**Background**

We sell positioning equipment through dealers to people who build laboratory and inspection rigs. They ask for a bench-top three-axis gantry stage that carries a camera head, a fixture or a workpiece on a mount facing up. Dealers install and repair it with hand tools and hold few spares. We are a small machine shop with light sheet-metal work. One fitter assembles, and there is no money for moulds or casting tools.

**Goals**

- Carry 25 kg anywhere in the travel at 255 mm/s, with ramps and stops of up to 2 m/s².
- Working room: 200 mm front to back, 200 mm across, 150 mm up and down. Both horizontal distances must be usable at full speed.
- A load wider than its mount must pass above the rest of the stage at every height.
- Return to a taught point within 0.05 mm while the load is unchanged.
- Hold the load if power fails.
- Guides last 2,000 km at full load.
- Works cost of at most 1,800 euros at 200 stages a year.

**Constraints**

- It bolts to a flat bench and stays within 800 mm wide and 750 mm deep, moving parts included. Without load it weighs at most 25 kg.
- Customers' tools have four M6 threads on an 80 mm square.
- It takes NEMA 23 motors (holes on a 47.14 mm square, pilot 38.1 mm), which dealers stock.
- A separate 48 V cabinet holds all electronics and plugs in at the back. No plug may fit a wrong place.
- The tool's own leads need a guided path for the crosswise travel.
- Use is indoors, dry and free of chips.

**Design reasoning**

**A load that stands above its own drives**

The mount faces up and the load may be wider than the mount, so the load has to travel above every motor. A portal with the tool hanging under its beam is the usual answer, but it puts the uprights in the load's way. I turn it round: two base modules run front to back (X), each carries an upright module (Z), the uprights lift a cross beam (Y), and an arm on the beam holds the tool plate overhead.

At the bottom of the lift the tool face is 495 mm above the bench. The lift motors with their brakes reach 461 mm. That sets the arm: bars 302 mm high between a 10 mm foot and a 12 mm tool plate.

The uprights stand 432 mm apart. The arm's middle travels from 200 mm left of centre to 150 mm right of it, so the load's centre always stays between them. The beam must reach over both uprights, so its extrusion is 485 mm long and gives 350 mm of travel, more than was asked. The 435 mm base modules give 275 mm.

The steepest stop is the hard case for the arm. With the load only at tool-face height, 0.37 m above the beam's rail, 25 kg × 2 m/s² × 0.37 m is 18.5 N m. On a single 12 mm rail, a fore-and-aft stop would twist the blocks about the rail with roughly 18.5 / 0.012 = 1.5 kN. I add a second, undriven guide 50 mm in front of the driven one, which brings the pair of forces down to 18.5 / 0.05 = 370 N.

**Pushing and holding**

Belts would be cheaper, but they stretch under a lifted load and a broken one drops it. I use rolled ball screws, 16 mm with a 10 mm lead. At 255 mm/s they turn at 1,530 rpm; a 5 mm lead would need 3,060 rpm, where a stepper has little torque left. The bench has room for the motors in line, so each drives its screw through a jaw coupling, with no belt or reducer.

One motor could drive both sides of X or Z only through a cross shaft, or by dragging the far side along through a slender portal. I give each side its own motor: five motors, three axes.

Z decides the motor. With the arm at its left end, 16 mm from the upright's line, the nearer screw carries about 28.7 kg of load, arm and beam. That is 282 N standing and 340 N on the ramp. Torque is 340 × 0.01 / (2π × 0.9) = 0.60 N m, and about 0.1 for inertia and drag makes 0.70. The 2.8 A, 1.2 N m stepper that I use on X and Y generates 1.2 / (1.41 × 2.8) × 160 = 49 V at that speed, the whole supply. The lift motors therefore have a 4.2 A low-inductance winding, which generates 32 V. I calculate 0.93 N m at full speed. X moves about 39 kg, which takes 78 N on the ramp, against a rated 340 N for each of its two screws.

Ball screws run back under load, so each lift motor has a spring-applied brake of 1 N m. The worst screw asks for 282 × 0.01 / 2π = 0.45 N m.

Each screw is held at the motor end by two angular contact bearings on either side of a 1 mm rib. The shim between their inner rings is picked 0.01 mm thinner than the rib, which takes out the play. The far bearing slides in its plate, so the screw can grow with heat.

The load hangs in front of the uprights, so the carriages work mainly against tipping. Each has two blocks in line. The nearer base carriage takes 34 N m standing; over 46 mm that is 740 N, and with its share of the weight 0.9 kN on a block rated 3.72 kN. A lift block bears 0.7 kN of 2.84. On a steady ramp, with the load's centre at tool-face height, they see 1.6 and 1.2 kN, against static ratings of 5.88 and 3.92; ringing can nearly double the ramp's share, which still leaves room.

**One module, six times**

Cost and spares both ask for few different pieces. All six beams are one 40 × 20 mm section in 6063-T6, sawn to three lengths: 2.4 m a stage, 480 m a year, and one die at most. The five driven modules share motor plate, bearing support, coupling and nut. Four of the six carriages are identical, and the undriven guide simply leaves its nut bore empty.

Mass rules out steel for the structure. The plates and carriages are milled from 6061-T6, with inside corners that a cutter can leave. Feet and shelves start as stock angle, which saves cutting an L out of a block. The arm is screwed together from a foot, three flat bars and a plate, because a solid one would be mostly chips and a cast one needs tooling. Chain supports, flags and socket brackets are laser-cut sheet, 1.5 or 3 mm, bent square.

**Leads that move, plugs that differ**

All moving leads pass a base chain beside the right module; those of the beam and the left upright also pass a lift chain. The motor leads are 5 mm thick and bend on R33 in both, 6.6 diameters. A third chain on the beam is left empty for the customer's tool, and a bent-sheet holder on the arm takes its free end. With the arm at its left end, the chain's two ends are 359 mm apart and its bend takes about 90, so 24 links, 480 mm, are enough.

Ten panel sockets at the back serve the five modules, and no two agree in both size and pin count. The lift motors peak at 5.9 A, too much for the 5 A pins of a GX16, so they get GX20.

Inductive switches trip 20 mm before each stroke's end: 255² / (2 × 2,000) = 16.3 mm to brake and 3 mm to react. The rest is run slowly.

**Building it, and what it gives**

The fitter screws each carriage to its blocks first, because the nut then closes the access holes. Screw, bearings, end plates and motor follow. The base modules are bolted to the bench and set parallel. The portal is built aside, where its lower screws can be reached, then stood on the feet and screwed from behind. Chains and leads come last. A dealer changes a base or cross motor by freeing four screws and a coupling clamp, but must also lay in the new lead and solder it to its socket.

Against the brief:

- 25 kg at 255 mm/s and 2 m/s²: met by calculation, 0.93 N m against 0.70 at the worst place. The first stage must be run there to confirm it. The last 20 mm of each stroke are run slowly: at 2 m/s² the stop alone takes 16.3 mm of them.
- Working room: met, 275 × 350 × 150 mm. Full speed covers 235 and 310 mm horizontally, where 200 is asked, but only 150 − 2 × 20 = 110 mm of the lift, where the brief does not ask for it over the whole height.
- Wide loads: met, with 34 mm between tool face and lift motors at the lowest point.
- 0.05 mm repeatability: to be tested. One full step is 0.05 mm, and there are no encoders. The ball nuts are specified without a limit on their axial play, which counts in full on X and Y; one must be set before they are ordered.
- Power failure: met, 1 N m of brake against 0.45.
- 2,000 km: met by calculation at the standing load, if that is centred on the mount. (2.84 / 0.7)³ × 50 is about 3,300 km for the lift blocks; the base blocks give about 3,500. With the load's centre 50 mm further forward, the lift blocks bear 1.04 kN and last only about 1,000 km. Whether full loads may sit there is a question for the buyer; if so, the blocks must stand further apart, on longer modules. Short strokes with hard stops shorten this. If they are all ramp, half the way is run at 1.6 kN, and the base blocks last about 2 × (3.72 / 1.6)³ × 50 = 1,260 km, a miss. That duty needs the wider block spacing too, and is to be tested.
- Bench: met, about 665 mm wide of 800 as delivered, with the tool's chain lying straight, and, before the plugs, 665 mm deep of 750 over the full travel. Behind the sockets about 120 mm of that depth are left for plugs and their cables. Once the chain is connected to the arm, its bend reaches 253 mm left of centre at most, and the stage is narrower. With 48 links it would reach 493 mm; the cross motor stands out 312 mm on the right, which makes 805 mm.
- Mass: met by estimate, 18 kg; summing the pieces gives nearer 19.5, where 25 are allowed. To be weighed.
- Distinct plugs: met by their pins. Those of one size differ in the number or the thickness of the contacts in their outer ring. The cross switches would need only six pins, but a 6-pin GX12 plug has the same ring of five as the 5-pin GX12 socket, so it may slide onto it. They have a 7-pin GX16, with six contacts in its ring. The 5-pin and 6-pin GX16 both have five there, but 1.5 mm pins don't enter contacts made for 1 mm, and the sixth pin finds no hole in the 5-pin plug. Every plug must still be tried in every socket.
- M6 tool square, NEMA 23, 48 V: met. The lift motors, with their winding and brake, must be stocked apart from the others, and the cabinet must also give 24 V for brakes and switches.
- Tool leads: met for the crosswise travel. The chain gives them a path along the beam, and the holder on the arm keeps its free end from hanging loose. The customer lays the leads in, takes the holder off its two screws, fixes the chain's end under it with two M3 screws from the box, and puts it back. From the beam to the bench the customer must guide the leads.
- Dry indoor use: met; the screws are open and would not suit chips.
- Cost: not costed, so the 1,800 euros are not shown. Prices of the bought pieces, machining and the fitter's hours must be added up for 200 stages a year before release. Shared pieces, rolled screws without covers and open-loop motors serve it.

The weak spot is stiffness. I chose slender 40 × 20 uprights for mass and cost. I estimate that full load moves the tool 1 to 2 mm forward, and that the portal rings at about 5 Hz after a hard stop. Points must be taught with the load on, and fine work needs a gentler ramp. Driving the tool into an obstacle at full motor torque can overload the guide blocks, and the hard stops have no buffers. A hand can be that obstacle, so the rig's builder must put a guard round the travel, sized for the load, with a door switch that stops the drives. The manual demands this, and the cabinet has an input for the switch, in series with the stop button. For the stage itself two things stay open: the hard stops must get buffers, and a current limit must be worked out at which a collision spares the blocks.

Not yet in the model below:

- Waiting for the buyer's answer: block spacing.
- Still to be drawn: buffers at the hard stops.
- Still to be set: the limit on the ball nuts' axial play, and the motors' current limit.

design.py (build123d, millimetres) builds the pieces and their assembly, and ends with product, the parts list, where each made piece names the folder of its shop programs. Its other words: bodies: what moves as one, the first standing still; joins: how the copies of a body hold; joints: a tree, each at 0 in the pose drawn; loops: pins that close a linkage; couples: gears, screws, belts and cables; cables: drawn only; order: each copy with the way it comes from, and how far; show: about six seconds of the product at work; stands: false if it is held, hung or bolted down; mounted: what a wall, door or bench holds; carries: the load of its use; yearly: how many are made in a year; spec: the ratings, loads, sizes and flows of such a product; drives: what moves each axis; tools: tool points with their payload. Part 1 of 4:

FILE: design.py
"""Three-axis gantry stage: five 40 mm ball screw modules, a second cross guide, a ribbed arm and three drag chains."""
import functools
import math

from build123d import *


# ---------------------------------------------------------------- sizes

# The stage. X runs back along the base modules, Z up the uprights, Y to the right along the cross module.
SPAN = 432  # between the base modules
BASE_L = 435  # lengths of the extrusions
UPRIGHT_L = 280
CROSS_L = 485
BASE_CAR = 226.5  # each carriage's middle, from its motor's flange
LIFT_CAR = 178
CROSS_CAR = 231
X_RANGE = (-120, 155)  # the modules' whole strokes; the rated room of 200 x 200 x 150 lies within them
Y_RANGE = (-225, 125)
Z_RANGE = (-75, 75)
CROSS_FLANGE = 256  # x of the cross motor's flange
CROSS_OUT = 42  # the cross module's middle, before the lift carriages
GUIDE_OUT = 50  # the second guide, before the cross module
SPEED = 255  # mm/s
RAMP = 2000  # mm/s2, the steepest that the controller allows, in a stop too
SLOW_ZONE = math.ceil(SPEED ** 2 / (2 * RAMP) + SPEED * 0.012)  # from a switch's trip to the stroke's end: the ramp, and 12 ms to react
PAYLOAD = 25  # kg
# With that load at the end of Y, the nearer base carriage takes 34 N m standing and 66 on the ramp, the nearer lift carriage 24 and 43.
# Each has two blocks in line. A base block then bears 0.9 and 1.6 kN (static rating 5.88), a lift block 0.7 and 1.2 kN (3.92).

# A module has its own frame: x across, y up from the extrusion's underside, z along from the motor's flange.
AXIS = 50  # height of the screw's axis
PLATE_T = 8  # motor plate and end plate
LEAD_IN = 0.5  # chamfer at the mouth of every seat

# Screws and dowels, by size; every screw goes in with thread locker
PITCH = {2.5: 0.45, 3: 0.5, 4: 0.7, 5: 0.8}
TAP_DRILL = {3: 2.5, 4: 3.3, 5: 4.2}
CLEAR = {3: 3.4, 4: 4.5, 5: 5.5, 6: 6.6}
COUNTERBORE = {3: 6.2, 4: 8, 5: 9.5, 6: 11}
CAP_HEAD = {2.5: (4.5, 2), 3: (5.5, 2.5), 4: (7, 3), 5: (8.5, 4)}  # ISO 4762: diameter, key
BUTTON_HEAD = {3: (5.7, 1.65, 2), 4: (7.6, 2.2, 2.5)}  # ISO 7380: diameter, height, key
SUNK_HEAD = {3: (6.72, 2), 5: (11.2, 3)}  # ISO 10642: diameter, key
RUN_OUT = 3  # pitches of drilled hole under a blind thread
SMALL_TAP = 8  # depth of the threads for clips and brackets
DOWEL_D, DOWEL_L = 4, 10  # ISO 2338
DOWEL_DEEP, DOWEL_HOLE = 5, 6  # how far it is pressed in, and its hole's depth
DOWEL_PRESS = 3.98  # its hole in carriage and extrusion
DOWEL_SLIP = 4.03  # its hole in the piece that is set on it
PIN_D, PIN_L = 3, 8  # ISO 2338, half of it in an extrusion's end
PIN_PRESS, PIN_SLIP, PIN_HOLE = 2.98, 3.03, 5  # its holes in extrusion and plate, and the depth of the first
REAM_STOCK = 0.2
WASHER_D, WASHER_BORE, WASHER_T = 9, 4.3, 0.8  # ISO 7089, M4
HEX_NUT, HEX_NUT_T = 7, 3.2  # ISO 4032, M4
CLINCH_D, CLINCH_H = 6.3, 1.5  # self-clinching nut M3
CLINCH_HOLE, CLINCH_SHANK = 4.2, 0.9

# Extrusion 40 x 20 with six T-slots of size 5
BEAM_W, BEAM_H, BEAM_R = 40, 20, 1
SLOT_X = 10  # top and bottom slots, and the core holes
SLOT_MOUTH, SLOT_LIP = 5.2, 1.8
SLOT_ROOM, SLOT_STEP = 9, 4.3  # width behind the lips, and the depth at which it narrows
SLOT_FLOOR, SLOT_DEEP = 5, 6.3
CORNER_HOLE, CORNER_IN = 2.8, 2.75  # the upper two are reamed for the plates' dowels
VOID = [(3.6, 2), (3.6, 5), (6.3, 7.7), (6.3, 12.3), (4.1, 14.5)]  # half of the middle hollow
TOP_WALL = VOID[-1][1]  # height of the underside of the wall that carries the rail
CORE_TAP = 16  # depth of the M5 threads in both ends
ANCHOR_HOLE, ANCHOR_WAY = 5, 7.5  # for the screw that holds the support's wall down from inside the hollow, and for its head
DOWEL_WAY = 5  # for the punch that drives the support's dowel
TRACK_W, TRACK_DEEP = 12.05, 1  # milled groove that lines up the rail and the bearing support
RAIL_FOOT = BEAM_H - TRACK_DEEP

# Slot nut of size 5
NUT_L, NUT_W, NUT_T = 11.5, 8, 3.7
NUT_EDGE = 2.4  # thickness at its sides
NUT_NECK, NUT_RIB = 4.8, 0.8  # what stands in the slot's mouth
NUT_END = 4  # from its thread to its near end
NUT_BALL = 2

# Miniature profile rail of size 12
RAIL_W, RAIL_H, RAIL_WAIST = 12, 8, 10
RAIL_PITCH, RAIL_SINK = 25, 4.5  # its counterbored holes
RAIL_START, RAIL_FIRST = 60, 80  # where it starts, and its first hole
RAIL_PAST = 5  # how far it reaches into the end plate's pocket

# Its blocks, two under each carriage
BLOCK_W = 27
BLOCK_GAP, BLOCK_H = 3, 13  # underside and top, above the rail's foot
BLOCK_HOLES, BLOCK_THREAD = 20, 3.5  # across its four M3, and their depth
STANDARD, LONG = "standard", "long"  # the long ones carry the uprights
BLOCK_L = {STANDARD: 34.7, LONG: 45.4}
BLOCK_STEEL = {STANDARD: 21.7, LONG: 32.4}  # length between the end caps
BLOCK_PITCH = {STANDARD: 15, LONG: 20}  # along its four M3
BLOCKS_AT = {STANDARD: (-14, 21), LONG: (-9, 37)}  # their middles, from the carriage's

# Stepper motor, NEMA 23
MOTOR_W, MOTOR_L = 56.4, 56
MOTOR_FLANGE, MOTOR_REAR = 5, 13  # its two caps
MOTOR_HOLES = 47.14
PILOT_D, PILOT_H = 38.1, 1.6
SHAFT_D, SHAFT_L, SHAFT_FLAT = 8, 20, 7.5
NOTCH, NOTCH_IN, NOTCH_R = 17.5, 18.7, 6  # the hollow corners that clear the screws
TIE_AT, TIE_D = (25.5, 15.5), 2.5  # ends of its four tie screws
REAR_HOLE = 10.5
YOKE_R, SHOE_R, POLE_W = 24, 19, 5  # stator
ROTOR_R, AIR_GAP, STACK_L = 17.3, 0.2, 24
MOTOR_BEARING = (8, 22, 7)  # 608: bore, outside, width
HOOD, LIFT_HOOD = (32, 19, 19), (23, 18, 17)  # cover over the lead's outlet: width at its foot and its top, and across its screws
HOOD_L = 18
HOOD_H, HOOD_WALL, HOOD_EYE = 9, 3.5, 5  # heights of its top, its straight sides and the lead
HOOD_AT, BRAKE_HOOD_AT = 45, 75  # behind the flange
BRAKE_L, BRAKE_WALL = 31, 2  # cover of a lift motor's brake
COVER_BREAK, COVER_NOTCH, COVER_NOTCH_DEEP = 1, 6.4, 5  # chamfer on its end, and the eight notches for screw heads there
COVER_PLUG, COVER_PLUG_T = 14, 0.8  # blind plug in its side
BRAKE_D, MAGNET_L = 48, 17
BRAKE_DISC, BRAKE_LEAF = 36, 3  # friction disc; thickness of disc, armature and end plate

# Jaw coupling 20 x 25
COUPLING_D, COUPLING_AT = 20, 11.5
HUB_L, JAW_L, JAW_IN = 8.5, 8, 5
CLAMP_X, CLAMP_SEAT, SLIT = 6.8, 2.5, 0.8  # the screw that draws a hub shut

# Ball screw 16 x 10 with two starts, its bearings and its flanged nut
SCREW_D, LEAD = 16, 10
GROOVE_R, GROOVE_AT = 1.65, 8.3
DRIVE_END = 28.5  # where its shaft ends in the coupling
COLLAR_L = 1.5  # between the thread and each bearing
JOURNAL_PRESS = 0.005  # k5, for the inner rings
FIXED_BEARING, FIXED_RING = (10, 22, 6), 13.8  # 7900, two back to back, and the diameter over an inner ring
SHIM_D, SHIM_T = 16, 1  # DIN 988, between their inner rings; it is picked 0.01 thinner than the support's rib, which preloads them
FAR_BEARING, FAR_RING = (8, 19, 6), 11.5  # 698
SCREW_KEY, SCREW_KEY_DEEP = 4, 4  # hexagon socket in the far end, to hold against the lock nut
CLIP_GROOVE, CLIP_SLOT, CLIP_T = 7.6, 0.9, 0.8  # circlip DIN 471, 8 x 0.8
BALL_NUT_D, BALL_NUT_L = 28, 57
FLANGE_D, FLANGE_T, FLANGE_FLATS = 48, 10, 40
FLANGE_PCD, FLANGE_ANGLES = 38, (0, 45, 135, 180, 225, 315)
NIPPLE_ANGLE = -22.5
NIPPLE_KEY, NIPPLE_HEX, NIPPLE_THREAD = 7, 3, 4.5
NIPPLE_LEAN, NIPPLE_NECK = 45, 8  # of the angled nipple
WIPER_D = 22
WIPER_RIM, WIPER_RIM_H = 27, 1  # raised ring on the flange

# Lock nut DIN 981, KM0
LOCK_THREAD, LOCK_PITCH = 10, 0.75
LOCK_D, LOCK_L, LOCK_BREAK = 18, 4, 0.3
LOCK_NOSE, LOCK_STEP = 13.5, 0.5
LOCK_SLOT, LOCK_SLOT_DEEP = 3, 2

# Motor plate, bearing support, end plate
MOTOR_PLATE_W = 57
MOTOR_PLATE_R = 1.5  # its corners
PILOT_SEAT, PILOT_DEEP, SHAFT_HOLE = 38.15, 2.5, 13  # for the NEMA 23 pilot and shaft
PLATE_BREAK = 1  # chamfer on the corners of support and end plate
PLATE_SINK = 5.2  # counterbores for the screws into the extrusion
SUPPORT_AT, SUPPORT_T, SUPPORT_H = 41, 10, 64
BOSS_D, BOSS_END = 27.5, 2 * FIXED_BEARING[2] + SHIM_T  # round the second bearing
TOE_L, TOE_H = 12, 7  # the support's foot
TOE_HOLE, TOE_SINK = 6.5, 4  # distance of its screws and its dowel from the wall, and the counterbores
ANCHOR_AT, ANCHOR_TAP = SUPPORT_AT + SUPPORT_T / 2, 9  # its third screw keeps it from tipping over its foot
END_PLATE_H = 62
SUPPORT_RIB, END_LIP = 19.5, 16.5  # bores of the rib between the fixed bearings, and of the lip behind the far one
FIXED_SEAT = FIXED_BEARING[1] - 0.01  # M7
FAR_SEAT, FAR_FLOAT = FAR_BEARING[1] + 0.015, 0.5  # H7: the far bearing slides, and has this room before the lip
POCKET_W, POCKET_LOW, POCKET_TOP = 28, 18.5, 34  # in the end plate, for the rail's end and the second block's end cap
POCKET_DEEP, POCKET_R = 6.5, 3.5

# Carriage
CAR_L, CAR_W, CAR_H = 65, 48, 40
CAR_TOP = AXIS + CAR_H / 2
CAR_HOLES, CAR_TAP = (34, 25), 11  # four M5, across and along, and their depth
CAR_DOWELS = 18  # to each side
NUT_SEAT = BALL_NUT_D + 0.2  # the nut finds the screw's line before its flange is tightened
FLANGE_TAP = 7.2
TAIL_END, TAIL_W = 54, 36  # a base carriage tapers on over its second block
BLOCK_SEAT = 3  # wall under the heads of the blocks' screws
BLOCK_WAY = BLOCK_W + 0.3  # the groove in which they lie
WAY_X = (BLOCK_W - BLOCK_WAY) / 2  # its middle: the blocks' ground sides lie against its +x wall, and the other wall stands clear
FLAG_HOLES, FLAG_TAP = 10, 6  # two M4 in each side

# Upright foot
FOOT_T = 8
RELIEF_W, RELIEF_L, RELIEF_DEEP = 8, 16, 3
FOOT_LEG, FOOT_H = 12, 80  # the leg behind the upright
FOOT_BACK = 26.5  # the leg's face, behind the carriage's middle
FOOT_HEEL = 20  # the sole's rear screws stand close to the leg, whose pull they take
FOOT_HOLES, FOOT_SINK, FOOT_LEG_SINK = (42, 68), 5, 5.5

# Beam shelf and tie plate
SHELF_T, SHELF_L = 8, 109
SHELF_LEG, SHELF_R = 12, 3
SHELF_ROOT_T, SHELF_ROOT_L = 15, 62  # it is thicker behind the part that passes over a base motor
SHELF_RIB = 2.5  # height of the rib that holds cross module and guide parallel
SHELF_GRIP, LEG_SINK = 4.5, 5  # wall under the heads of the beam's screws, and the leg's counterbores
SHELF_SIDE_HOLES, SHELF_SIDE_Y = (20.5, 28), -4.5  # for the chain hanger
TIE_W, TIE_X = 60, 4
TIE_L, TIE_SCREWS, TIE_SINK = 86, 40, 5.5

# Where the modules lie
UPRIGHT_Y = BASE_CAR + FOOT_BACK
UPRIGHT_Z = CAR_TOP + FOOT_T + 2 * PLATE_T + UPRIGHT_L
LIFT_Y, LIFT_Z = UPRIGHT_Y - CAR_TOP, UPRIGHT_Z - LIFT_CAR
CROSS_Y, CROSS_Z = LIFT_Y - CROSS_OUT, LIFT_Z - BEAM_H
GUIDE_Y = CROSS_Y - GUIDE_OUT
BEAM_SLOTS = [y + side * SLOT_X for y in (GUIDE_Y, CROSS_Y) for side in (-1, 1)]

# Arm
ARM_W, ARM_DEEP, ARM_H = 66, 100, 302
ARM_T, ARM_SINK = 10, 6  # foot, web and ribs; counterbores in the foot
RIB_W = (ARM_DEEP - ARM_T) / 2
REAR_RIB_W = 35  # it passes the lift motors' hoods and leads
WEB_SCREWS, RIB_SCREWS, ARM_TAP = (-24, 24), (17, 33), 15
ARM_SCREWS = [(x, 0) for x in WEB_SCREWS] + [(0, side * y) for side in (-1, 1) for y in RIB_SCREWS]
TOOL_W, TOOL_T = 100, 12
TOOL_HOLES, TOOL_SINK = 80, 6.5

# Sheet metal, bent to an inner radius of its thickness
SHEET = 1.5
THICK_SHEET = 3  # chain hanger, chain holder and socket brackets
SHEET_R = 2.5  # outer corners

# Chain tray
TRAY_L, TRAY_W, TRAY_LIP = 120, 43, 9.5
TRAY_UP, TRAY_DOWN = 7, 7  # its flange, about the slot
TRAY_SCREWS, TRAY_END = 80, 12  # between its screws; from its ends to the chain's screws
TRAY_LANE = 22.5  # the chain's middle, from the extrusion's side
BASE_TRAY = 70  # y of its middle
CROSS_TRAYS = (136, -175)  # x of their middles

# Runway on which the base chain rolls, by y
RUNWAY_START, RUNWAY_END, RUNWAY_W = 170, 540, 49
RUNWAY_TABS, RUNWAY_SCREWS = ((RUNWAY_START, 355), (410, 440)), (185, 340, 425)  # its flange leaves out the limit switch
RUNWAY_UP = TRAY_UP - 0.3  # its floor never stands proud of the tray's
RUNWAY_EDGE = 9.5  # where its floor starts beside switch and sockets, from the extrusion's side
RUNWAY_CLIPS, RUNWAY_CLIP_X = (200, 315, 435), 41  # screws of the clips that hang under it

# Guide for the lift chain, from its left edge and its screws' line
GUIDE_AT = 207
GUIDE_W, GUIDE_UP, GUIDE_DOWN, GUIDE_CUT = 40.5, 36, 11, 10  # its plate
GUIDE_STRIP, GUIDE_BEND, GUIDE_OUTREACH, GUIDE_END = 18.5, 45, 28.5, 76.5  # its cranked tab
GUIDE_SLOTS, GUIDE_ROWS, GUIDE_SLOT_L = (10, 30), (0, 25), 9.5
GUIDE_EYE, GUIDE_EYE_L = 61, 23  # the slot in the tab

# Bracket that joins base chain and lift chain
LINK_PLATE_Y = 226
LINK_PLATE_L, LINK_PLATE_W, LINK_PLATE_H = 62, 48, 14
LINK_PLATE_SCREW = 8.5  # height of its screws
LINK_TAB, LINK_TAB_W, LINK_LIP = (74, 110), 36, 10  # its upper tab for the base chain: from, to and width; the lip that stiffens it
TIE_SLOTS, TIE_SLOT_AT, TIE_SLOT = (14, 41), 30, (12, 3.5)  # slots for the ties that hold the leads; the ties are not drawn

# Hanger of the lift chain's moving end
HANGER_START, HANGER_LOW, HANGER_STRIP = -9.5, 16, 16.5  # its strip on the shelf, above the flag
HANGER_STEP, HANGER_W, HANGER_H = 11, 42, 32.5  # its plate

# Holder on the arm's front rib, for the free end of the tool's chain
HOLDER_W, HOLDER_H = 30, 24  # width of its tab, height of its flange
HOLDER_FRONT, HOLDER_TAB, HOLDER_BACK = 13, 15, 55  # from the chain's middle to its front, and back to the ends of tab and flange
HOLDER_HOLE = 20  # from the rib to the chain's screws
HOLDER_UP, HOLDER_SCREWS = 16, (33, 47)  # height of its own screws, and how far they lie behind the chain's middle

# Inductive limit switch and its flag
SWITCH_L, SWITCH_T = 28, 8
SWITCH_LOW, SWITCH_TOP = 2.5, 19.5
SWITCH_SCREWS, SWITCH_SINK = (-6, 6), 1.5
FLAG_W = 28  # it covers the switch from the trip until the carriage would meet its hard stop
FLAG_TOP, FLAG_LOW, FLAG_TIP = 60, 21, 15

# Socket brackets
PANEL_OUT, PANEL_TAB = 75, 32  # depth, and the lower edge of the tab on the end plate
PANEL_RELIEF = 9  # where a bracket grows wider than its tab
SOCKET_X, SOCKET_ROWS = 11.5, (41, 63)  # half the first two columns' pitch; the lower row is in line with the tab's screws
SOCKET_COLUMNS = (SOCKET_X, -SOCKET_X, -38, -68)  # the last two leave room for a box spanner on the nuts of the lift motors' sockets
PANELS = {"left": (-24, 27, 26, 64), "right": (-84, 24, 26, 82)}  # left, right, lower and upper edge of each panel

# GX panel sockets, by their thread
SOCKET_NAMES = {12: "Small socket", 16: "Socket", 20: "Large socket"}
PANEL_PLAY = 0.2
SOCKET_FRONT = {12: 9.5, 16: 11.5, 20: 13}
SOCKET_BACK = {12: 6.5, 16: 7.5, 20: 8.5}
SOCKET_FLANGE = {12: (15, 2), 16: (19, 2.5), 20: (24, 2.5)}
SOCKET_BORE = {12: 9.6, 16: 13.2, 20: 17}
SOCKET_NUT, SOCKET_NUT_T = {12: 14, 16: 18, 20: 23}, 2
SOCKET_PINS = {12: 5.4, 16: 7.6, 20: 11}  # the pins' circle
SOCKET_PIN_D = {(12, 3): 1, (12, 4): 1, (12, 5): 0.9, (12, 7): 0.8, (16, 5): 1.5, (16, 6): 1, (16, 7): 1, (20, 5): 2, (20, 7): 1.5, (20, 8): 1.5}
SOCKET_CUP = {12: (3.5, 1.2, 0.8), 16: (4.5, 1.6, 1.1), 20: (5, 2, 1.4)}  # solder cups: length, outside, bore
BOOT_L, BOOT_WALL, BOOT_GRIP = 20, 1.2, 0.95  # rubber boot over the cups: its reach behind the panel, its wall, and its free bore, in shell diameters
BOOT_NECK = {12: 5.4, 16: 8.4, 20: 8.4}
# A module has one socket for its motor and one for its switches, and no two of the ten are alike: size, pins, bracket, column, row
SOCKETS = {
    "X1 motor": (20, 5, "left", 0, 0), "X1 switches": (12, 5, "left", 1, 0),
    "Y motor": (16, 5, "right", 0, 0), "Y switches": (16, 7, "right", 0, 1),
    "X2 motor": (16, 6, "right", 1, 0), "X2 switch": (12, 3, "right", 1, 1),
    "Z1 motor": (20, 7, "right", 2, 0), "Z1 switch": (12, 4, "right", 2, 1),
    "Z2 motor": (20, 8, "right", 3, 0), "Z2 switches": (12, 7, "right", 3, 1),
}

# Drag chains 15 x 18
LIFT_R, BASE_R = 28, 38  # bend radii
LINK, LINK_H, LINK_W, LINK_IN = 20, 20, 25, 18  # pitch, height, width outside and inside
CHEEK, LINK_PLAY, STUD_D = 1.7, 0.2, 5.6
LINK_BAR, BAR_GAP = 1.5, 4.6
LINK_BACK, LINK_SAG = 2, 0.8  # degrees that a link can turn the wrong way on its neighbour, and until it lies on the runway
LINK_STOP = {r: round(2 * math.degrees(math.asin(LINK / 2 / r)), 1) for r in (LIFT_R, BASE_R)}  # and the right way
END_L, END_FLOOR, END_OPEN = 32, 2.2, 12  # end bracket
END_HOLE, END_HOLES = 24, 10  # its two screws: from the pin, and apart
CROSS_TURNS = [0] * 19 + [1] * 4 + [0.5]  # its free end lies straight until the tool's leads are in
BASE_RUN, BASE_ROLL = 16, 15  # links of the base chain that lie still, and that roll
BASE_END, BASE_SLACK = 345, 1  # y of its moving end, which lies this much higher than its radius asks
LIFT_X = 266.5  # the lift chain hangs in this one plane
LIFT_START, LIFT_END = (208, 80), (236, 262)  # y and z of its fixed and its moving end
LIFT_RUN = [-16] * 4 + [-8, 27, 55, 62, 68, 73, 80, 86, 89, 90, 91, 92, 94, 95, 95, 95, 95, 96, 96]  # headings of the links that stand still
LIFT_ROLL, LIFT_TURN = 11, 41  # links that roll, and their turn
LIFT_BACK = [0, 2, 4, 7, 10, 13, 16, 19]  # bow of the rear run

# Leads
MOTOR_LEAD, BRAKE_LEAD, SWITCH_LEAD = 5, 3, 2.5
LEAD_SWEEP = 45  # radius of their widest bends
IN_SLOT = 3.4  # their depth in a slot
TURN_UNDER = 18.3  # height of the middle of their turn round the tray's end

# Nylon P-clips
CLIP_W, CLIP_BAND, CLIP_LEGS = 10, 1.2, 2.6
CLIP_EYE, CLIP_END = 8, 5  # from the bore's edge to the screw, and on to the end
CLIP_SMALL, CLIP_D, CLIP_LARGE = 5, 10, 14  # bores: for a lead or two, for an upright's leads, for all that comes out of the base chain
CLIP_SCREW = CLIP_D / 2 + CLIP_EYE
GRIP_SCREW = 24  # height of the screws of the clips that take the pull off the sockets

# The loom from the left upright along the beam
LOOM_Y = 166
LOOM_CLIP = 84  # its clip on the left upright, under the motor's flange
LOOM_OUT = 36  # how far from that upright's middle it passes
LOOM_BELLY = 50  # how far behind it the free loop turns
LOOM_TURN = 247  # x at which it turns back and climbs, between the right carriage and the lift chain
LOOM_RISE = 12  # where it turns up into the lift chain, above the shelf

# The right upright's leads
DROP_CLIPS = (292, 166)  # z of their clips behind the upright
DROP_OVER = 330  # z at which motor's and brake's leads pass back over all that the lift carries

# Each lead's lane in the chains: across, and toward the base chain's bend; the lift chain bends the other way
LANES = {"right motor": (-6, 5), "left motor": (0, 5), "cross motor": (6, 5),
         "right brake": (-7, 0.5), "far switch": (-3, 0.5), "near switch": (0, 0.5), "left switch": (3, 0.5), "left brake": (7, 0.5),
         "upper switch": (-6, -2.5), "lower switch": (-3, -2.5)}
LANE_STEP, LANE_SLOPE = 288, 50  # y and angle at which they climb from the lift chain to the base chain
# Its place in the clips of the loom
IN_CLIP = {"left motor": (-2.3, 0), "left brake": (1.3, 2.9), "left switch": (3.5, 0.5), "far switch": (2.7, -2.3), "near switch": (0.2, -3.5)}
# Its place in the clips behind the right upright: out and back
IN_DROP = {"right motor": (2.3, 0), "right brake": (-1.3, 2.9), "upper switch": (-1, -3.3), "lower switch": (-3.3, -0.5)}
# Its place in the large clips: out and up
IN_GRIP = {"right motor": (-2, -3.9), "left motor": (3, -3.3), "cross motor": (4.1, 1.7), "right brake": (-5, -1.1), "left brake": (1.9, 5.1),
           "far switch": (-2.3, 1), "near switch": (0.3, 0.9), "left switch": (-0.4, 3.4), "upper switch": (-4.1, 3.8),
           "lower switch": (-2, 5.3), "base switch": (-5.4, 1.6)}
SOCKET_RUN = 468  # y at which the leads pass behind the end plate to their sockets
# Its socket, and its height in the neck of the boot
CUPS = {"right motor": ("Z2 motor", -1.5), "right brake": ("Z2 motor", 2.5), "left motor": ("Z1 motor", -1.5), "left brake": ("Z1 motor", 2.5),
        "cross motor": ("Y motor", 0), "far switch": ("Y switches", -1.25), "near switch": ("Y switches", 1.25), "left switch": ("Z1 switch", 0),
        "upper switch": ("Z2 switches", -1.25), "lower switch": ("Z2 switches", 1.25), "base switch": ("X2 switch", 0)}

# ---------------------------------------------------------------- features that many pieces share

LOW = (Align.CENTER, Align.CENTER, Align.MIN)
FOOTED = (Align.CENTER, Align.MIN)


def spot(at, way, across=None):
    """A place whose z axis points out of a face."""
    return Plane(origin=at, z_dir=way, x_dir=across).location


def drill_depth(d, depth):
    return depth + RUN_OUT * PITCH[d]


def blind_thread(d, depth):
    """Cuts a tapped blind hole at each current location."""
    Hole(d / 2, depth)
    Hole(TAP_DRILL[d] / 2, drill_depth(d, depth))


def seat(d, depth):
    """Cuts a round seat with its lead-in at each current location."""
    CounterSinkHole(d / 2, d / 2 + LEAD_IN, depth, 90)


def sunk_hole(d):
    CounterSinkHole(CLEAR[d] / 2, SUNK_HEAD[d][0] / 2, None, 90)


def ring_of(radius, angles):
    return [(radius * math.cos(math.radians(a)), radius * math.sin(math.radians(a))) for a in angles]


def grid_of(width, length):
    return [(x * width / 2, y * length / 2) for x in (-1, 1) for y in (-1, 1)]


def bent_section(*line, sheet=SHEET):
    """The section of a sheet that is bent square at each inner point of its middle line."""
    points = [Vector(p) for p in line]
    lefts = [(b - a).normalized().rotate(Axis.Z, 90) * (sheet / 2) for a, b in zip(points, points[1:])]
    shifts = [lefts[0], *(a + b for a, b in zip(lefts, lefts[1:])), lefts[-1]]
    with BuildSketch() as section:
        with BuildLine():
            Polyline(*(p + s for p, s in zip(points, shifts)), *[p - s for p, s in zip(points, shifts)][::-1], close=True)
        make_face()
        for point, shift, before, after in zip(points[1:], shifts[1:], lefts, lefts[1:]):
            inward = shift if before.cross(after).Z > 0 else -shift
            fillet(section.vertices().sort_by_distance(point + inward)[0], sheet)
            fillet(section.vertices().sort_by_distance(point - inward)[0], 2 * sheet)
    return section.sketch


# ---------------------------------------------------------------- made pieces of a module

def beam_section():
    half = [(SLOT_MOUTH / 2, 1), (SLOT_MOUTH / 2, -SLOT_LIP), (SLOT_ROOM / 2, -SLOT_LIP), (SLOT_ROOM / 2, -SLOT_STEP), (SLOT_FLOOR / 2, -SLOT_DEEP)]
    with BuildSketch() as slot:
        Polygon(*[(-x, y) for x, y in half], *half[::-1], align=None)
    with BuildSketch() as section:
        Rectangle(BEAM_W, BEAM_H, align=FOOTED)
        with Locations(*[Location((x, y), turn) for x in (-SLOT_X, SLOT_X) for y, turn in ((BEAM_H, 0), (0, 180))],
                       Location((BEAM_W / 2, BEAM_H / 2), -90), Location((-BEAM_W / 2, BEAM_H / 2), 90)):
            add(slot.sketch, mode=Mode.SUBTRACT)
        Polygon(*VOID, *[(-x, y) for x, y in VOID[::-1]], align=None, mode=Mode.SUBTRACT)
        corners = section.vertices().filter_by(lambda v: abs(v.X) > BEAM_W / 2 - BEAM_R and abs(v.Y - BEAM_H / 2) > BEAM_H / 2 - BEAM_R)
        fillet(corners, BEAM_R)
        with Locations((0, BEAM_H / 2)):
            with GridLocations(BEAM_W - 2 * CORNER_IN, BEAM_H - 2 * CORNER_IN, 2, 2):
                Circle(CORNER_HOLE / 2, mode=Mode.SUBTRACT)
            with GridLocations(2 * SLOT_X, 0, 2, 1):
                Circle(TAP_DRILL[5] / 2, mode=Mode.SUBTRACT)
    return section.sketch


def rail_holes(length):
    """Along a module, from its motor's flange."""
    return list(range(RAIL_FIRST, PLATE_T + length - 5, RAIL_PITCH))


END_SCREWS = [(x, BEAM_H / 2) for x in (-SLOT_X, SLOT_X)]
END_PINS = [(side * (BEAM_W / 2 - CORNER_IN), BEAM_H - CORNER_IN) for side in (-1, 1)]
TOE_AT = SUPPORT_AT - TOE_HOLE


def extrusion(length):
    with BuildPart() as beam:
        extrude(beam_section(), amount=length)
        with Locations((0, RAIL_FOOT, 0)):
            Box(TRACK_W, TRACK_DEEP, length, align=(Align.CENTER, Align.MIN, Align.MIN), mode=Mode.SUBTRACT)
        with Locations(spot((0, 0, 0), (0, 0, -1), (-1, 0, 0)), (0, 0, length)):
            with Locations(*END_SCREWS):
                Hole(5 / 2, CORE_TAP)
            with Locations(*END_PINS):
                Hole(PIN_PRESS / 2, PIN_HOLE)
        with Locations(*[spot((0, RAIL_FOOT, z - PLATE_T), (0, 1, 0)) for z in rail_holes(length)]):
            Hole(3 / 2, BEAM_H / 2)  # M3, through the top wall
        with Locations(spot((0, RAIL_FOOT, TOE_AT - PLATE_T), (0, 1, 0))):
            seat(DOWEL_PRESS, BEAM_H / 2)
        with Locations(spot((0, 0, TOE_AT - PLATE_T), (0, -1, 0))):
            Hole(DOWEL_WAY / 2, BEAM_H / 2)
        with Locations(spot((0, 0, ANCHOR_AT - PLATE_T), (0, -1, 0))):
            Hole(ANCHOR_HOLE / 2)
            Hole(ANCHOR_WAY / 2, BEAM_H / 2)
    return beam.part


@functools.cache
def make_base_extrusion():
    return extrusion(BASE_L)


@functools.cache
def make_upright_extrusion():
    return extrusion(UPRIGHT_L)


@functools.cache
def make_cross_extrusion():
    return extrusion(CROSS_L)


MOTOR_PLATE_H = AXIS + MOTOR_PLATE_W / 2


@functools.cache
def make_motor_plate():
    with BuildPart() as plate:
        with BuildSketch():
            RectangleRounded(MOTOR_PLATE_W, MOTOR_PLATE_H, MOTOR_PLATE_R, align=FOOTED)
        extrude(amount=PLATE_T)
        with Locations(spot((0, AXIS, 0), (0, 0, -1), (1, 0, 0))):  # NEMA 23 face
            CounterBoreHole(SHAFT_HOLE / 2, PILOT_SEAT / 2, PILOT_DEEP)
            with GridLocations(MOTOR_HOLES, MOTOR_HOLES, 2, 2):
                Hole(4 / 2)
        chamfer(plate.faces().sort_by(Axis.Z)[0].edges().filter_by(GeomType.CIRCLE).sort_by(SortBy.RADIUS)[-1], LEAD_IN)
        with Locations(*[spot((x, y, 0), (0, 0, -1)) for x, y in END_SCREWS]):
            CounterBoreHole(CLEAR[5] / 2, COUNTERBORE[5] / 2, PLATE_SINK)
        with Locations(*[spot((x, y, z), (0, 0, way)) for x, y in END_PINS for z, way in ((0, -1), (PLATE_T, 1))]):
            seat(PIN_SLIP, PLATE_T)
    return plate.part


@functools.cache
def make_bearing_support():
    """Each bearing's outer ring stops on the rib between the two seats, so the pair holds the screw both ways."""
    with BuildPart() as support:
        with BuildSketch() as outline:
            with Locations((0, BEAM_H)):
                Rectangle(BEAM_W, SUPPORT_H - BEAM_H, align=FOOTED)
            chamfer(outline.vertices().group_by(Axis.Y)[-1], PLATE_BREAK)
        extrude(amount=SUPPORT_T)
        with Locations((0, BEAM_H, 0)):
            Box(BEAM_W, TOE_H, TOE_L, align=(Align.CENTER, Align.MIN, Align.MAX))
        with Locations((0, RAIL_FOOT, -TOE_L)):  # tongue in the rail's groove
            Box(RAIL_W, TRACK_DEEP, TOE_L + SUPPORT_T, align=(Align.CENTER, Align.MIN, Align.MIN))
        with Locations((0, AXIS, 0)):
            Cylinder(BOSS_D / 2, BOSS_END, align=LOW)
            Hole(SUPPORT_RIB / 2)
        with Locations((0, AXIS, BOSS_END), spot((0, AXIS, 0), (0, 0, -1))):
            seat(FIXED_SEAT, FIXED_BEARING[2])  # bearings 7900
        with Locations(*[spot((x, BEAM_H + TOE_H, -TOE_HOLE), (0, 1, 0)) for x in (-SLOT_X, SLOT_X)]):
            CounterBoreHole(CLEAR[4] / 2, COUNTERBORE[4] / 2, TOE_SINK, TOE_H)
        with Locations(spot((0, RAIL_FOOT, -TOE_HOLE), (0, -1, 0))):  # its dowel takes the screw's thrust
            seat(DOWEL_SLIP, TRACK_DEEP + TOE_H)
        with Locations(spot((0, RAIL_FOOT, ANCHOR_AT - SUPPORT_AT), (0, -1, 0))):
            blind_thread(4, ANCHOR_TAP)
    return support.part


@functools.cache
def make_end_plate():
    with BuildPart() as plate:
        with BuildSketch() as outline:
            Rectangle(BEAM_W, END_PLATE_H, align=FOOTED)
            chamfer(outline.vertices().group_by(Axis.Y)[-1], PLATE_BREAK)
        extrude(amount=PLATE_T)
        with BuildSketch():
            with Locations((0, POCKET_LOW)):
                RectangleRounded(POCKET_W, POCKET_TOP - POCKET_LOW, POCKET_R, align=FOOTED)
        extrude(amount=POCKET_DEEP, mode=Mode.SUBTRACT)
        with Locations(spot((0, AXIS, 0), (0, 0, -1))):
            Hole(END_LIP / 2)
            seat(FAR_SEAT, FAR_BEARING[2] + FAR_FLOAT)  # bearing 698
        with Locations(*[(x, y, PLATE_T) for x, y in END_SCREWS]):
            CounterBoreHole(CLEAR[5] / 2, COUNTERBORE[5] / 2, PLATE_SINK)
        with Locations(*[spot((x, y, 0), (0, 0, -1)) for x, y in END_PINS]):
            seat(PIN_SLIP, PLATE_T)
    return plate.part


PANEL_SCREWS = [(x, SOCKET_ROWS[0]) for x in (-SOCKET_X, SOCKET_X)]
POCKET_WALL = (BEAM_W - POCKET_W) / 2


@functools.cache
def make_base_end_plate():
    with BuildPart() as plate:
        add(make_end_plate())
        with Locations(*[(x, y, PLATE_T) for x, y in PANEL_SCREWS]):
            Hole(4 / 2)  # for the socket bracket
        with Locations(*[spot((side * BEAM_W / 2, GRIP_SCREW, PLATE_T / 2), (side, 0, 0)) for side in (-1, 1)]):
            Hole(4 / 2, POCKET_WALL)  # for the leads' clips
    return plate.part


BLOCK_TOP = RAIL_FOOT + BLOCK_H - AXIS  # from the screw's axis
BLOCK_SCREWS = {block: [(x, middle + z) for middle in BLOCKS_AT[block] for x, z in grid_of(BLOCK_HOLES, BLOCK_PITCH[block])] for block in BLOCKS_AT}
FOOT_SCREWS = [(side * CAR_HOLES[0] / 2, z) for side in (-1, 1) for z in (-CAR_HOLES[1] / 2, FOOT_HEEL)]
TOP_SCREWS = {STANDARD: grid_of(*CAR_HOLES), LONG: FOOT_SCREWS}


def carriage_body(block, *tail):
    """About the screw's axis; the nut's flange seats on the end toward -z. tail: further corners of half its plan."""
    half = [(CAR_W / 2, -CAR_L / 2), (CAR_W / 2, CAR_L / 2), *tail]
    with BuildPart() as carriage:
        with BuildSketch(Plane.XZ):
            Polygon(*half, *[(-x, z) for x, z in half[::-1]], align=None)
        extrude(amount=CAR_H / 2, both=True)
        with Locations((WAY_X, BLOCK_TOP, 0)):  # seat of the two size 12 blocks
            Box(BLOCK_WAY, CAR_H, 2 * CAR_L, align=(Align.CENTER, Align.MAX, Align.CENTER), mode=Mode.SUBTRACT)
        with Locations(spot((0, 0, -CAR_L / 2), (0, 0, -1), (1, 0, 0))):  # flange of the 16 x 10 ball nut
            seat(NUT_SEAT, 2 * CAR_L)
            with Locations(*ring_of(FLANGE_PCD / 2, FLANGE_ANGLES)):
                blind_thread(5, FLANGE_TAP)
        with Locations(*[spot((x, CAR_H / 2, z), (0, 1, 0)) for x, z in BLOCK_SCREWS[block]]):  # the key passes down to the blocks' screws
            CounterBoreHole(CLEAR[3] / 2, COUNTERBORE[3] / 2, CAR_H / 2 - BLOCK_TOP - BLOCK_SEAT, CAR_H)
        with Locations(*[spot((x, CAR_H / 2, z), (0, 1, 0)) for x, z in TOP_SCREWS[block]]):
            blind_thread(5, CAR_TAP)
        with Locations(*[spot((x, CAR_H / 2, 0), (0, 1, 0)) for x in (-CAR_DOWELS, CAR_DOWELS)]):
            seat(DOWEL_PRESS, DOWEL_HOLE)
            Hole((DOWEL_D - REAM_STOCK) / 2, DOWEL_HOLE + 1)
        with Locations(*[spot((side * CAR_W / 2, y, 0), (side, 0, 0)) for side in (-1, 1) for y in (-FLAG_HOLES / 2, FLAG_HOLES / 2)]):
            blind_thread(4, FLAG_TAP)
    return carriage.part


@functools.cache
def make_carriage():
    return carriage_body(STANDARD)


@functools.cache
def make_base_carriage():
    return carriage_body(LONG, (TAIL_W / 2, TAIL_END))


FLAG_WALL = (CAR_W + SHEET) / 2
FLAG_LINE = [(FLAG_WALL, FLAG_TOP), (FLAG_WALL, FLAG_LOW + SHEET / 2), (FLAG_TIP, FLAG_LOW + SHEET / 2)]


@functools.cache
def make_switch_flag():
    """In the module's frame, on the carriage's +x side."""
    with BuildPart() as flag:
        extrude(bent_section(*FLAG_LINE), amount=FLAG_W / 2, both=True)
        fillet(flag.edges().filter_by(Axis.X).group_by(Axis.Y)[-1], SHEET_R)
        with Locations(*[spot((FLAG_WALL, AXIS + y, 0), (1, 0, 0)) for y in (-FLAG_HOLES / 2, FLAG_HOLES / 2)]):
            Cylinder(CLEAR[4] / 2, 2 * SHEET, mode=Mode.SUBTRACT)
    return flag.part


# ---------------------------------------------------------------- made pieces between the modules

FOOT_SIDE_HOLE = (FOOT_BACK + FOOT_LEG / 2, LIFT_START[1] + LINK_H / 2 + LINK_PLATE_SCREW - CAR_TOP)


@functools.cache
def make_upright_foot():
    """On the base carriage's top; the upright stands on the sole with its back against the leg."""
    with BuildPart() as foot:
        with Locations((0, -CAR_L / 2)):
            Box(CAR_W, CAR_L / 2 + FOOT_BACK + FOOT_LEG, FOOT_T, align=(Align.CENTER, Align.MIN, Align.MIN))
        with Locations((0, FOOT_BACK)):
            Box(BEAM_W, FOOT_LEG, FOOT_H, align=(Align.CENTER, Align.MIN, Align.MIN))
        with BuildSketch(Plane.XY.offset(FOOT_T)):  # drains the bearing above it
            with Locations((0, -CAR_L / 2)):
                SlotOverall(2 * RELIEF_L, RELIEF_W, rotation=90)
        extrude(amount=-RELIEF_DEEP, mode=Mode.SUBTRACT)
        with Locations(*[(x, y, FOOT_T) for x, y in FOOT_SCREWS]):
            CounterBoreHole(CLEAR[5] / 2, COUNTERBORE[5] / 2, FOOT_SINK, FOOT_T)
        with Locations(*[spot((x, 0, 0), (0, 0, -1)) for x in (-CAR_DOWELS, CAR_DOWELS)]):
            seat(DOWEL_SLIP, FOOT_T)
        with Locations(*[spot((x, FOOT_BACK + FOOT_LEG, z), (0, 1, 0)) for x in (-SLOT_X, SLOT_X) for z in FOOT_HOLES]):
            CounterBoreHole(CLEAR[5] / 2, COUNTERBORE[5] / 2, FOOT_LEG_SINK, FOOT_LEG)
        with Locations(spot((BEAM_W / 2, *FOOT_SIDE_HOLE), (1, 0, 0))):
            blind_thread(4, SMALL_TAP)
    return foot.part


SHELF_LOW, SHELF_FRONT_LOW = -BEAM_H - SHELF_ROOT_T, -BEAM_H - SHELF_T
SHELF_RIB_AT = (BEAM_W / 2 - GUIDE_OUT - CROSS_OUT, -BEAM_W / 2 - CROSS_OUT)  # its two faces
SHELF_CLIP = LOOM_Y + CLIP_SCREW - LIFT_Y
SHELF_WAY = (CROSS_FLANGE - ANCHOR_AT - SPAN / 2, -CROSS_OUT, SHELF_LOW)  # to the third screw of the cross module's support


@functools.cache
def make_beam_shelf():
    """About the middle of the lift carriage's face; cross module and guide lie on it, against its rib."""
    with BuildPart() as shelf:
        with BuildSketch(Plane.YZ) as side:
            Polygon((0, SHELF_LOW), (0, CAR_L / 2), (-SHELF_LEG, CAR_L / 2), (-SHELF_LEG, -BEAM_H), (-SHELF_L, -BEAM_H),
                    (-SHELF_L, SHELF_FRONT_LOW), (-SHELF_ROOT_L, SHELF_FRONT_LOW), (-SHELF_ROOT_L, SHELF_LOW), align=None)
            for corner in ((-SHELF_LEG, -BEAM_H), (-SHELF_ROOT_L, SHELF_FRONT_LOW)):
                fillet(side.vertices().sort_by_distance(corner)[0], SHELF_R)
            with Locations((SHELF_RIB_AT[0], -BEAM_H)):
                Rectangle(GUIDE_OUT - BEAM_W, SHELF_RIB, align=Align.MIN)
        extrude(amount=CAR_W / 2, both=True)
        with Locations(*[spot((x, -SHELF_LEG, z), (0, -1, 0)) for x, z in grid_of(*CAR_HOLES)]):
            Hole(CLEAR[5] / 2, SHELF_LEG)
            Hole(COUNTERBORE[5] / 2, LEG_SINK)
        with Locations(*[spot((x, 0, 0), (0, 1, 0)) for x in (-CAR_DOWELS, CAR_DOWELS)]):
            seat(DOWEL_SLIP, SHELF_LEG)
        with Locations(*[spot((0, y - LIFT_Y, SHELF_LOW), (0, 0, -1)) for y in BEAM_SLOTS]):
            CounterBoreHole(CLEAR[5] / 2, COUNTERBORE[5] / 2, SHELF_ROOT_T - SHELF_GRIP, SHELF_ROOT_T)
        with Locations(spot(SHELF_WAY, (0, 0, -1))):
            Hole(ANCHOR_WAY / 2, SHELF_ROOT_T)
        with Locations(spot((0, SHELF_CLIP, SHELF_LOW), (0, 0, -1))):
            blind_thread(4, SMALL_TAP)
        with Locations(*[spot((CAR_W / 2, SHELF_SIDE_Y, z), (1, 0, 0)) for z in SHELF_SIDE_HOLES]):
            blind_thread(3, SMALL_TAP)
    return shelf.part


BEAM_MIDDLE = (GUIDE_Y + CROSS_Y) / 2
TIE_HOLES = [(x, y - BEAM_MIDDLE) for x in (-TIE_SCREWS / 2, TIE_SCREWS / 2) for y in BEAM_SLOTS[::3]]
TIE_CLIP = LOOM_Y - CLIP_SCREW - BEAM_MIDDLE


@functools.cache
def make_tie_plate():
    with BuildPart() as plate:
        Box(TIE_W, TIE_L, SHELF_T, align=LOW)
        with Locations(*[spot((x, y, 0), (0, 0, -1)) for x, y in TIE_HOLES]):
            CounterBoreHole(CLEAR[5] / 2, COUNTERBORE[5] / 2, TIE_SINK)
        with Locations((0, TIE_CLIP, SHELF_T)):
            Hole(4 / 2)
    return plate.part


ARM_HOLES = grid_of(CAR_HOLES[1], GUIDE_OUT + CAR_HOLES[0])
ARM_DOWELS = [(0, GUIDE_OUT / 2 + y) for y in (-CAR_DOWELS, CAR_DOWELS)]


@functools.cache
def make_arm_foot():
    with BuildPart() as foot:
        Box(ARM_W, ARM_DEEP, ARM_T, align=LOW)
        with Locations(*[(x, y, ARM_T) for x, y in ARM_HOLES]):
            CounterBoreHole(CLEAR[5] / 2, COUNTERBORE[5] / 2, ARM_SINK)
        with Locations(*[spot((x, y, 0), (0, 0, -1)) for x, y in ARM_SCREWS]):
            sunk_hole(5)
        with Locations(*[spot((x, y, 0), (0, 0, -1)) for x, y in ARM_DOWELS]):
            seat(DOWEL_SLIP, ARM_T)
    return foot.part


def arm_bar(width, holes):
    with BuildPart() as bar:
        Box(width, ARM_T, ARM_H, align=LOW)
        with Locations(*[spot((x, 0, z), (0, 0, way)) for x in holes for z, way in ((0, -1), (ARM_H, 1))]):
            blind_thread(5, ARM_TAP)
    return bar.part


RIB_HOLES, REAR_RIB_HOLES = ([y - (ARM_T + width) / 2 for y in RIB_SCREWS] for width in (RIB_W, REAR_RIB_W))
# The chain holder's place on the arm: at the rib's side, in line with the chain, and as high as its bend asks
HOLDER_AT = (ARM_T / 2, GUIDE_Y - BEAM_W / 2 - TRAY_LANE - BEAM_MIDDLE,
             BEAM_H / 2 + TRAY_UP + SHEET + LINK_H + 2 * LIFT_R + BASE_SLACK - CAR_TOP)


@functools.cache
def make_arm_web():
    return arm_bar(ARM_W, WEB_SCREWS)


@functools.cache
def make_arm_rib():
    with BuildPart() as rib:
        add(arm_bar(RIB_W, RIB_HOLES))
        with Locations(*[spot((-HOLDER_AT[1] - (ARM_T + RIB_W) / 2 - back, ARM_T / 2, HOLDER_AT[2] + HOLDER_UP - ARM_T), (0, 1, 0))
                         for back in HOLDER_SCREWS]):
            Hole(4 / 2, ARM_T)  # for the chain holder
    return rib.part


@functools.cache
def make_arm_rear_rib():
    return arm_bar(REAR_RIB_W, REAR_RIB_HOLES)


@functools.cache
def make_tool_plate():
    with BuildPart() as plate:
        Box(TOOL_W, TOOL_W, TOOL_T, align=LOW)
        with Locations(*[(x, y, TOOL_T) for x, y in ARM_SCREWS]):
            sunk_hole(5)
        with Locations(*[spot((x, y, 0), (0, 0, -1)) for x, y in grid_of(TOOL_HOLES, TOOL_HOLES)]):  # M6 screws go up into the user's tool
            CounterBoreHole(CLEAR[6] / 2, COUNTERBORE[6] / 2, TOOL_SINK)
    return plate.part


def tray_line(width, under=TRAY_UP):
    floor = under + SHEET / 2
    return [(SHEET / 2, -TRAY_DOWN), (SHEET / 2, floor), (width - SHEET / 2, floor), (width - SHEET / 2, TRAY_UP + TRAY_LIP)]


TRAY_HOLES = [(TRAY_LANE + x, z) for x, z in grid_of(END_HOLES, TRAY_L - 2 * TRAY_END)]


@functools.cache
def make_chain_tray():
    """x out from the extrusion's side, y up from its slot, z along."""
    with BuildPart() as tray:
        extrude(bent_section(*tray_line(TRAY_W)), amount=TRAY_L / 2, both=True)
        with Locations(*[spot((SHEET, 0, z), (1, 0, 0)) for z in (-TRAY_SCREWS / 2, TRAY_SCREWS / 2)]):
            Hole(CLEAR[4] / 2, SHEET)
        with Locations(*[spot((x, TRAY_UP + SHEET, z), (0, 1, 0)) for x, z in TRAY_HOLES]):
            Hole(CLINCH_HOLE / 2, SHEET)
    return tray.part

RUNWAY_GAPS = [(RUNWAY_TABS[0][1], RUNWAY_TABS[1][0]), (RUNWAY_TABS[1][1], RUNWAY_END)]


@functools.cache
def make_chain_runway():
    """x out from the extrusion's side, y up from its slot, z toward the front from the base motor's flange"""
    with BuildPart() as runway:
        extrude(bent_section(*tray_line(RUNWAY_W, RUNWAY_UP)).moved(Location((0, 0, -RUNWAY_END))), amount=RUNWAY_END - RUNWAY_START, dir=(0, 0, 1))
        for start, end in RUNWAY_GAPS:
            with Locations((0, 0, -end)):
                Box(2 * RUNWAY_EDGE, BEAM_H, end - start, align=LOW, mode=Mode.SUBTRACT)
        with Locations(*[spot((SHEET, 0, -z), (1, 0, 0)) for z in RUNWAY_SCREWS],
                       *[spot((RUNWAY_CLIP_X, RUNWAY_UP + SHEET, -z), (0, 1, 0)) for z in RUNWAY_CLIPS]):
            Hole(CLEAR[4] / 2, SHEET)
    return runway.part


GUIDE_LINE = [(0, -SHEET / 2), (GUIDE_BEND - SHEET / 2, -SHEET / 2), (GUIDE_BEND - SHEET / 2, SHEET / 2 - GUIDE_OUTREACH),
              (GUIDE_END, SHEET / 2 - GUIDE_OUTREACH)]


@functools.cache
def make_chain_guide():
    """On the guide extrusion's front slot, from the plate's left edge; the lift chain slides behind the tab."""
    with BuildPart() as guide:
        strip = bent_section((GUIDE_CUT, -SHEET / 2), *GUIDE_LINE[1:])
        extrude(strip.moved(Location((0, 0, -GUIDE_DOWN))), amount=GUIDE_STRIP, dir=(0, 0, 1))
        fillet(guide.edges().filter_by(Axis.Y).group_by(Axis.X)[-1], SHEET_R)
        with BuildSketch(Plane.XZ) as plate:
            Polygon((0, GUIDE_CUT - GUIDE_DOWN), (GUIDE_CUT, -GUIDE_DOWN), (GUIDE_W, -GUIDE_DOWN), (GUIDE_W, GUIDE_UP), (0, GUIDE_UP), align=None)
            fillet(plate.vertices().group_by(Axis.Y)[-1], SHEET_R)
        extrude(amount=SHEET)
        with BuildSketch(Plane.XZ):
            with Locations(*[(x, z) for x in GUIDE_SLOTS for z in GUIDE_ROWS]):
                SlotOverall(GUIDE_SLOT_L, CLEAR[4])
            with Locations((GUIDE_EYE, GUIDE_STRIP / 2 - GUIDE_DOWN)):
                SlotOverall(GUIDE_EYE_L, CLEAR[4])
        extrude(amount=GUIDE_OUTREACH, mode=Mode.SUBTRACT)
    return guide.part


SIDE_X = SPAN / 2 + BEAM_W / 2  # outer side of the right modules
LINK_PLATE_SCREWS = [y - LINK_PLATE_Y for y in (UPRIGHT_Y - BEAM_H / 2, UPRIGHT_Y + FOOT_LEG / 2)]
CHAIN_Z = BEAM_H / 2 + TRAY_UP + SHEET + LINK_H / 2  # of a chain's pins in a tray, above the extrusion's underside
BASE_END_Z = CHAIN_Z + 2 * BASE_R + BASE_SLACK
LINK_RISE = BASE_END_Z - LIFT_START[1]  # from the lift chain's fixed end to the base chain's moving end
LINK_PLATE_HOLES = [(x + side * END_HOLES / 2, high + SHEET, LINK_PLATE_Y - y) for side in (-1, 1)
                    for x, y, high in ((LIFT_X - SIDE_X, LIFT_START[0] + END_HOLE, 0), (TRAY_LANE, BASE_END - END_HOLE, LINK_RISE))]
LINK_PLATE_LINE = [(LINK_TAB_W, LINK_RISE + SHEET / 2), (SHEET / 2, LINK_RISE + SHEET / 2), (SHEET / 2, SHEET / 2), (LINK_PLATE_W, SHEET / 2)]


@functools.cache
def make_chain_bracket():
    """x out from the right upright's side, y up from the lift chain's end, z along, toward the front; each chain's end hangs under a tab."""
    with BuildPart() as bracket:
        extrude(bent_section(*LINK_PLATE_LINE), amount=LINK_TAB[1], dir=(0, 0, -1))
        with Locations((0, LINK_PLATE_H, -LINK_TAB[0])):
            Box(LINK_TAB_W, LINK_RISE, LINK_TAB[0], align=Align.MIN, mode=Mode.SUBTRACT)
        with Locations((LINK_LIP, 0, -LINK_TAB[1])):  # the leads climb here
            Box(LINK_PLATE_W, SHEET, LINK_TAB[1] - LINK_PLATE_L, align=Align.MIN, mode=Mode.SUBTRACT)
        fillet(bracket.edges().filter_by(Axis.Y).filter_by_position(Axis.X, LINK_TAB_W - 1, LINK_PLATE_W + 1), SHEET_R)
        with Locations(*[spot((SHEET, LINK_PLATE_SCREW, -z), (1, 0, 0)) for z in LINK_PLATE_SCREWS]):
            Hole(CLEAR[4] / 2, SHEET)
        with Locations(*[spot(at, (0, 1, 0)) for at in LINK_PLATE_HOLES]):
            Hole(CLINCH_HOLE / 2, SHEET)
        with BuildSketch(Plane.XZ):  # for cable ties
            with Locations(*[(x, -TIE_SLOT_AT) for x in TIE_SLOTS]):
                SlotOverall(*TIE_SLOT, rotation=90)
        extrude(amount=-SHEET, mode=Mode.SUBTRACT)
    return bracket.part


HANGER_FACE = LIFT_END[0] - LINK_H / 2 - LIFT_Y
HANGER_HOLES = [(LIFT_X - SPAN / 2 - CAR_W / 2 + side * END_HOLES / 2, LIFT_END[1] - END_HOLE - LIFT_Z) for side in (-1, 1)]
HANGER_LINE = [(THICK_SHEET / 2, HANGER_START), (THICK_SHEET / 2, HANGER_FACE - THICK_SHEET / 2), (HANGER_W, HANGER_FACE - THICK_SHEET / 2)]


@functools.cache
def make_chain_hanger():
    """On the right shelf's side, from the lift carriage's face and middle; it carries the lift chain's moving end."""
    with BuildPart() as hanger:
        strip = bent_section(*HANGER_LINE, sheet=THICK_SHEET)
        extrude(strip.moved(Location((0, 0, HANGER_LOW))), amount=HANGER_STRIP, dir=(0, 0, 1))
        with BuildSketch(Plane.XZ.offset(-HANGER_FACE)) as plate:
            with Locations((HANGER_STEP, HANGER_LOW)):
                Rectangle(HANGER_W - HANGER_STEP, HANGER_H, align=Align.MIN)
            fillet(plate.vertices().group_by(Axis.Y)[-1], SHEET_R)
        extrude(amount=THICK_SHEET)
        with Locations(*[spot((THICK_SHEET, SHELF_SIDE_Y, z), (1, 0, 0)) for z in SHELF_SIDE_HOLES]):
            Hole(CLEAR[3] / 2, THICK_SHEET)
        with Locations(*[spot((x, HANGER_FACE, z), (0, 1, 0)) for x, z in HANGER_HOLES]):
            Hole(3 / 2, THICK_SHEET)
    return hanger.part


HOLDER_LINE = [(HOLDER_W, THICK_SHEET / 2), (THICK_SHEET / 2, THICK_SHEET / 2), (THICK_SHEET / 2, HOLDER_H)]


@functools.cache
def make_chain_holder():
    """x out from the rib's side, y up from the chain's end, z toward the front from the chain's middle; the chain's end goes under its tab."""
    with BuildPart() as holder:
        section = bent_section(*HOLDER_LINE, sheet=THICK_SHEET)
        extrude(section.moved(Location((0, 0, -HOLDER_BACK))), amount=HOLDER_BACK + HOLDER_FRONT, dir=(0, 0, 1))
        with Locations((0, 0, -HOLDER_BACK)):  # the key reaches the arm's screw here
            Box(HOLDER_W, PANEL_RELIEF, HOLDER_BACK - HOLDER_TAB, align=Align.MIN, mode=Mode.SUBTRACT)
        with Locations(*[spot((THICK_SHEET, HOLDER_UP, -back), (1, 0, 0)) for back in HOLDER_SCREWS]):
            Hole(CLEAR[4] / 2, THICK_SHEET)
        with Locations(*[spot((HOLDER_HOLE, THICK_SHEET, z), (0, 1, 0)) for z in (-END_HOLES / 2, END_HOLES / 2)]):
            Hole(3 / 2, THICK_SHEET)
    return holder.part


def socket_at(name):
    """From the middle of its base module, and up."""
    column, row = SOCKETS[name][3:]
    return SOCKET_COLUMNS[column], SOCKET_ROWS[row]


def sockets_of(hand):
    return [name for name in SOCKETS if SOCKETS[name][2] == hand]


def panel_line(hand):
    near, far, top = THICK_SHEET / 2, PANEL_OUT - THICK_SHEET / 2, PANELS[hand][3] - THICK_SHEET / 2
    return [(near, PANEL_TAB), (near, top), (far, top), (far, PANELS[hand][2])]


def socket_bracket(hand):
    """x back from the base end plate, y up, z to the right; the key reaches its screws through the lower sockets' holes."""
    left, right, _, top = PANELS[hand]
    with BuildPart() as bracket:
        extrude(bent_section(*panel_line(hand), sheet=THICK_SHEET).moved(Location((0, 0, left))), amount=right - left, dir=(0, 0, 1))
        for start, end in ((left, -BEAM_W / 2), (BEAM_W / 2, right)):
            with Locations((0, 0, start)):
                Box(PANEL_RELIEF, top, end - start, align=Align.MIN, mode=Mode.SUBTRACT)
        for name in sockets_of(hand):  # GX panel holes
            with Locations(spot((PANEL_OUT, *socket_at(name)[::-1]), (1, 0, 0))):
                Hole((SOCKETS[name][0] + PANEL_PLAY) / 2, THICK_SHEET)
        with Locations(*[spot((THICK_SHEET, y, z), (1, 0, 0)) for z, y in PANEL_SCREWS]):
            Hole(CLEAR[4] / 2, THICK_SHEET)
    return bracket.part


@functools.cache
def make_socket_bracket():
    return socket_bracket("right")


@functools.cache
def make_left_socket_bracket():
    return socket_bracket("left")


# ---------------------------------------------------------------- bought: motors

def motor_section():
    half, corner = MOTOR_W / 2, MOTOR_W / 2 + 1
    with BuildSketch() as notch:
        Polygon((NOTCH_IN, NOTCH_IN), (half, NOTCH), (corner, NOTCH), (corner, corner), (NOTCH, corner), (NOTCH, half), align=None)
        fillet(notch.vertices().sort_by_distance((0, 0))[0], NOTCH_R)
    with BuildSketch() as section:
        Rectangle(MOTOR_W, MOTOR_W)
        with PolarLocations(0, 4):
            add(notch.sketch, mode=Mode.SUBTRACT)
    return section.sketch


STACK_MIDDLE = (MOTOR_REAR - MOTOR_L - MOTOR_FLANGE) / 2
MOTOR_BEARINGS_AT = (-6.5, 4 - MOTOR_L)
